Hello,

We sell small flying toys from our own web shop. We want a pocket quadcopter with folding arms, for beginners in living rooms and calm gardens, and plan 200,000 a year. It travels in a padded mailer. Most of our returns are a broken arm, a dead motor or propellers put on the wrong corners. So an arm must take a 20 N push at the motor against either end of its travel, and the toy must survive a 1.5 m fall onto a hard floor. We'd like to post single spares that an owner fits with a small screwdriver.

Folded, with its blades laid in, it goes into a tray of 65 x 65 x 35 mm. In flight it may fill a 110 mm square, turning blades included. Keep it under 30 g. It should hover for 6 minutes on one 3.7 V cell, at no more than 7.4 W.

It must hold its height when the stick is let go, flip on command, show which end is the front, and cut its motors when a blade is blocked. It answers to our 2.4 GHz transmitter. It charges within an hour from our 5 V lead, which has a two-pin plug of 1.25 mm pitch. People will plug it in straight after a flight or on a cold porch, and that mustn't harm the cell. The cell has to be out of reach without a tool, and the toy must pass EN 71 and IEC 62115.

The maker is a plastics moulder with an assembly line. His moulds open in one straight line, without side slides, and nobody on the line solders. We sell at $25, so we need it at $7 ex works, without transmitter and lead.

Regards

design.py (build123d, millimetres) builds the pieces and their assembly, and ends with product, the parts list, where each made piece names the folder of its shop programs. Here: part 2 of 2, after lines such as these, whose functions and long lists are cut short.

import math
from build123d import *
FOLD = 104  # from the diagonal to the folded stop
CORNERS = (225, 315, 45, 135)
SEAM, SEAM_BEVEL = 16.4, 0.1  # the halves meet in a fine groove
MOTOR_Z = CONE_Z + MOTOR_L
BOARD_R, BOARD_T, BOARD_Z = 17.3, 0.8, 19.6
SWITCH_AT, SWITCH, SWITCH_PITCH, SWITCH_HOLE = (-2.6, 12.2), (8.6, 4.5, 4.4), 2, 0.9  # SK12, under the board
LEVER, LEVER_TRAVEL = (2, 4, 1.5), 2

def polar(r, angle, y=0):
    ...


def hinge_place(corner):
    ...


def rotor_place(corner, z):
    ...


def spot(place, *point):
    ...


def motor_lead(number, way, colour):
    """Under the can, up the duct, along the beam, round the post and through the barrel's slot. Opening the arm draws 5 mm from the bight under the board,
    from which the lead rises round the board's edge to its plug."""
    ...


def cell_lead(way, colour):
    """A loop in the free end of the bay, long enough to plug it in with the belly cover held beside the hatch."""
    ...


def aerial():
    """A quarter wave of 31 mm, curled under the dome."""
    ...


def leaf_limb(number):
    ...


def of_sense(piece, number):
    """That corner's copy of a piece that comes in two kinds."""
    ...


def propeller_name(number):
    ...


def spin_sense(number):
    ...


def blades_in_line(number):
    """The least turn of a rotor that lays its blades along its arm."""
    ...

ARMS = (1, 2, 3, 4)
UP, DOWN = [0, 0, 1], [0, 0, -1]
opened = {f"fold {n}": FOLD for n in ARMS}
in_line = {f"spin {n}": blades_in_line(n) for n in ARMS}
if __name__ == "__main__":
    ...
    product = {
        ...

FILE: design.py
        "joints": [
            *[{"name": f"fold {n}", "type": "hinge", "on": "body", "moves": f"arm {n}", "at": spot(hinge_place(CORNERS[n - 1]), 0, 0, SEAM), "axis": DOWN, "range": [0, FOLD],
               "after": in_line, "holds_by": ["Body-1", of_sense("Upper arm", n)]} for n in ARMS],
            *[{"name": f"spin {n}", "type": "hinge", "on": f"arm {n}", "moves": f"rotor {n}", "at": spot(rotor_place(CORNERS[n - 1], MOTOR_Z), 0, 0, 0), "axis": [0, 0, spin_sense(n)], "after": opened} for n in ARMS],
            {"name": "power", "type": "slide", "on": "body", "moves": "lever", "at": [*SWITCH_AT, BOARD_Z - SWITCH[2] / 2], "axis": [1, 0, 0], "range": [0, LEVER_TRAVEL], "holds_by": ["Switch case-1", "Switch lever-1"]},
        ],
        # A shoulder of the barrel lands on the body's buttress at each end. Open, with all play taken up, the leaf presses with 1.1 N and holds
        # the arm on its stop with 2.5 mN m, friction apart; motor and flips ask 1.2 mN m. It lets go at about 8 mN m, so a crash folds the arm.
        "stops": [{"joint": f"fold {n}", "at": end, "between": [f"Lower arm-{n}", "Body-1"]} for n in ARMS for end in (0, FOLD)],
        "limbs": [leaf_limb(n) for n in ARMS],
        "followers": [{"joint": f"detent {n}", "between": [f"detent {n}", of_sense("Upper arm", n)], "toward": -1} for n in ARMS],
        # Direct drive, 50,000 rpm unloaded and 1.2 mN m stalled. Hover: 21,000 rpm, 0.26 mN m, 0.45 A each.
        # Full throttle: 29,000 rpm, 0.5 mN m, 0.8 A and 12 g of thrust each, nearly twice the weight in all.
        "drives": [{"joint": f"spin {n}", "by": [of_sense("Motor can", n), of_sense("Motor shaft", n)], "rated": 0.0005, "peak": 0.0012, "speed": 300000, "brake": False} for n in ARMS],
        "balances": True,  # it flies
        # Rails:  VBAT  cell, 3.7 V (4.2 full; 6 A, 12 A for 10 s), by its leads and 9 A plug to BT1, through the 5 A fuse F1 and the shunt R16.
        #               2 A in hover, 3.2 A at full throttle, 6.8 A with four rotors stalled (7.7 A from a full cell).
        #         +3V0  regulator U5 behind the slide switch SW1, 55 mA: controller U1, gyro U2, receiver U3, barometer U4, amplifier U7, lamps D5 to D7.
        # Motors 1 to 4: VBAT, low-side transistors Q1 to Q4 with flywheel diodes D1 to D4, 0.8 A each and 1.9 A stalled, by two leads and a 2 A plug to J2 to J5.
        # Sensors: U2 and U4 lie on the board, on U1's I2C bus; R16 reaches U1's converter through U7; thermistor R8, over the cell, is U6's own. Aerial: wire on TP5.
        # Stop: U1 cuts the motors after 0.1 s above 4 A, and for a blocked rotor after 0.2 s above 1.2 times the mean current that free rotors draw at the
        #       present duties and cell voltage. SW1 takes the supply from the gates, which R1 to R4 pull down. There are no brakes, encoders or fans.
        "cables": [
            *[motor_lead(n, way, colour) for n in ARMS for way, colour in zip((1, -1), ("red", "blue") if n % 2 else ("white", "black"))],
            *[cell_lead(way, colour) for way, colour in ((-1, "red"), (1, "black"))],
            aerial(),
        ],
        "order": [
            *[{"group": f"arm {n}", "steps": [
                {"put": [f"Lower arm-{n}"]},
                {"put": [of_sense("Motor can", n), of_sense("Motor shaft", n)], "from": UP, "travel": 15},
                {"put": [of_sense("Upper arm", n)], "from": UP, "travel": 14},
            ]} for n in ARMS],
            {"group": "board", "steps": [
                {"put": ["Flight board-1"]},
                {"put": ["Barometer-1"], "from": UP, "travel": 6},
                {"put": [f"Motor socket-{n}" for n in ARMS], "from": UP, "travel": 6},
                {"put": ["Cell socket-1"], "from": DOWN, "travel": 6},
                {"put": ["Switch case-1", "Switch lever-1"], "from": DOWN, "travel": 6},
                {"put": ["Charging socket-1"], "from": DOWN, "travel": 6},
                {"put": ["Barometer foam-1"], "from": UP, "travel": 6},
            ]},
            {"group": "top", "steps": [
                {"put": ["Frame-1"]},
                {"put": ["Light guide-1"], "from": UP, "travel": 6},
                {"put": ["Dome-1"], "from": UP, "travel": 8},
                {"put": ["Screw-7", "Screw-8"], "from": DOWN, "travel": 16},
            ]},
            {"group": "belly", "steps": [
                {"put": ["Belly cover-1"]},
                {"put": ["Cell pad-1"], "from": UP, "travel": 8},
                {"put": ["Cell-1"], "from": UP, "travel": 10},
            ]},
            {"put": ["Body-1"]},
            *[{"put": [f"@arm {n}"], "from": UP, "travel": 24} for n in ARMS],
            {"put": ["@board"], "from": UP, "travel": 14},
            {"put": ["Screw-5", "Screw-6"], "from": UP, "travel": 14},
            {"put": [f"Motor plug-{n}" for n in ARMS], "from": UP, "travel": 6},
            {"put": ["@top"], "from": UP, "travel": 20},
            {"put": [f"Screw-{n}" for n in ARMS], "from": DOWN, "travel": 16},
            {"put": ["Cell plug-1"], "from": DOWN, "travel": 14},
            {"put": ["@belly"], "from": DOWN, "travel": 18},
            {"put": ["Cover screw-1", "Cover screw-2"], "from": DOWN, "travel": 10},
            {"put": [propeller_name(n) for n in ARMS], "from": UP, "travel": 10},
        ],
        "show": [
            {"move": in_line, "seconds": 0.5},
            {"move": opened, "seconds": 1.5},
            {"move": {"power": LEVER_TRAVEL}, "seconds": 0.4},
            {"light": True, "seconds": 0.4},
            {"move": {f"spin {n}": blades_in_line(n) + 2160 for n in ARMS}, "seconds": 3.2, "steady": True},
        ],
        "spec": {
            "size": [60, 60, 30],
            "grams": 25,
            "volts": 3.7,
            "watts": 7.4,  # in hover
            "run_hours": 0.1,
            "loads": [
                *[{"on": of_sense("Upper arm", n), "newtons": 0.12, "way": UP, "at": spot(rotor_place(CORNERS[n - 1], MOTOR_Z), 0, 0, 0)} for n in ARMS],  # full thrust
                *[{"on": f"Lower arm-{n}", "newtons": 20, "way": [*polar(1, CORNERS[n - 1] + FOLD + 90), 0], "at": spot(rotor_place(CORNERS[n - 1], SEAM), 0, 0, 0)} for n in ARMS],  # a finger drives the pod against its stop
            ],
        },
    }
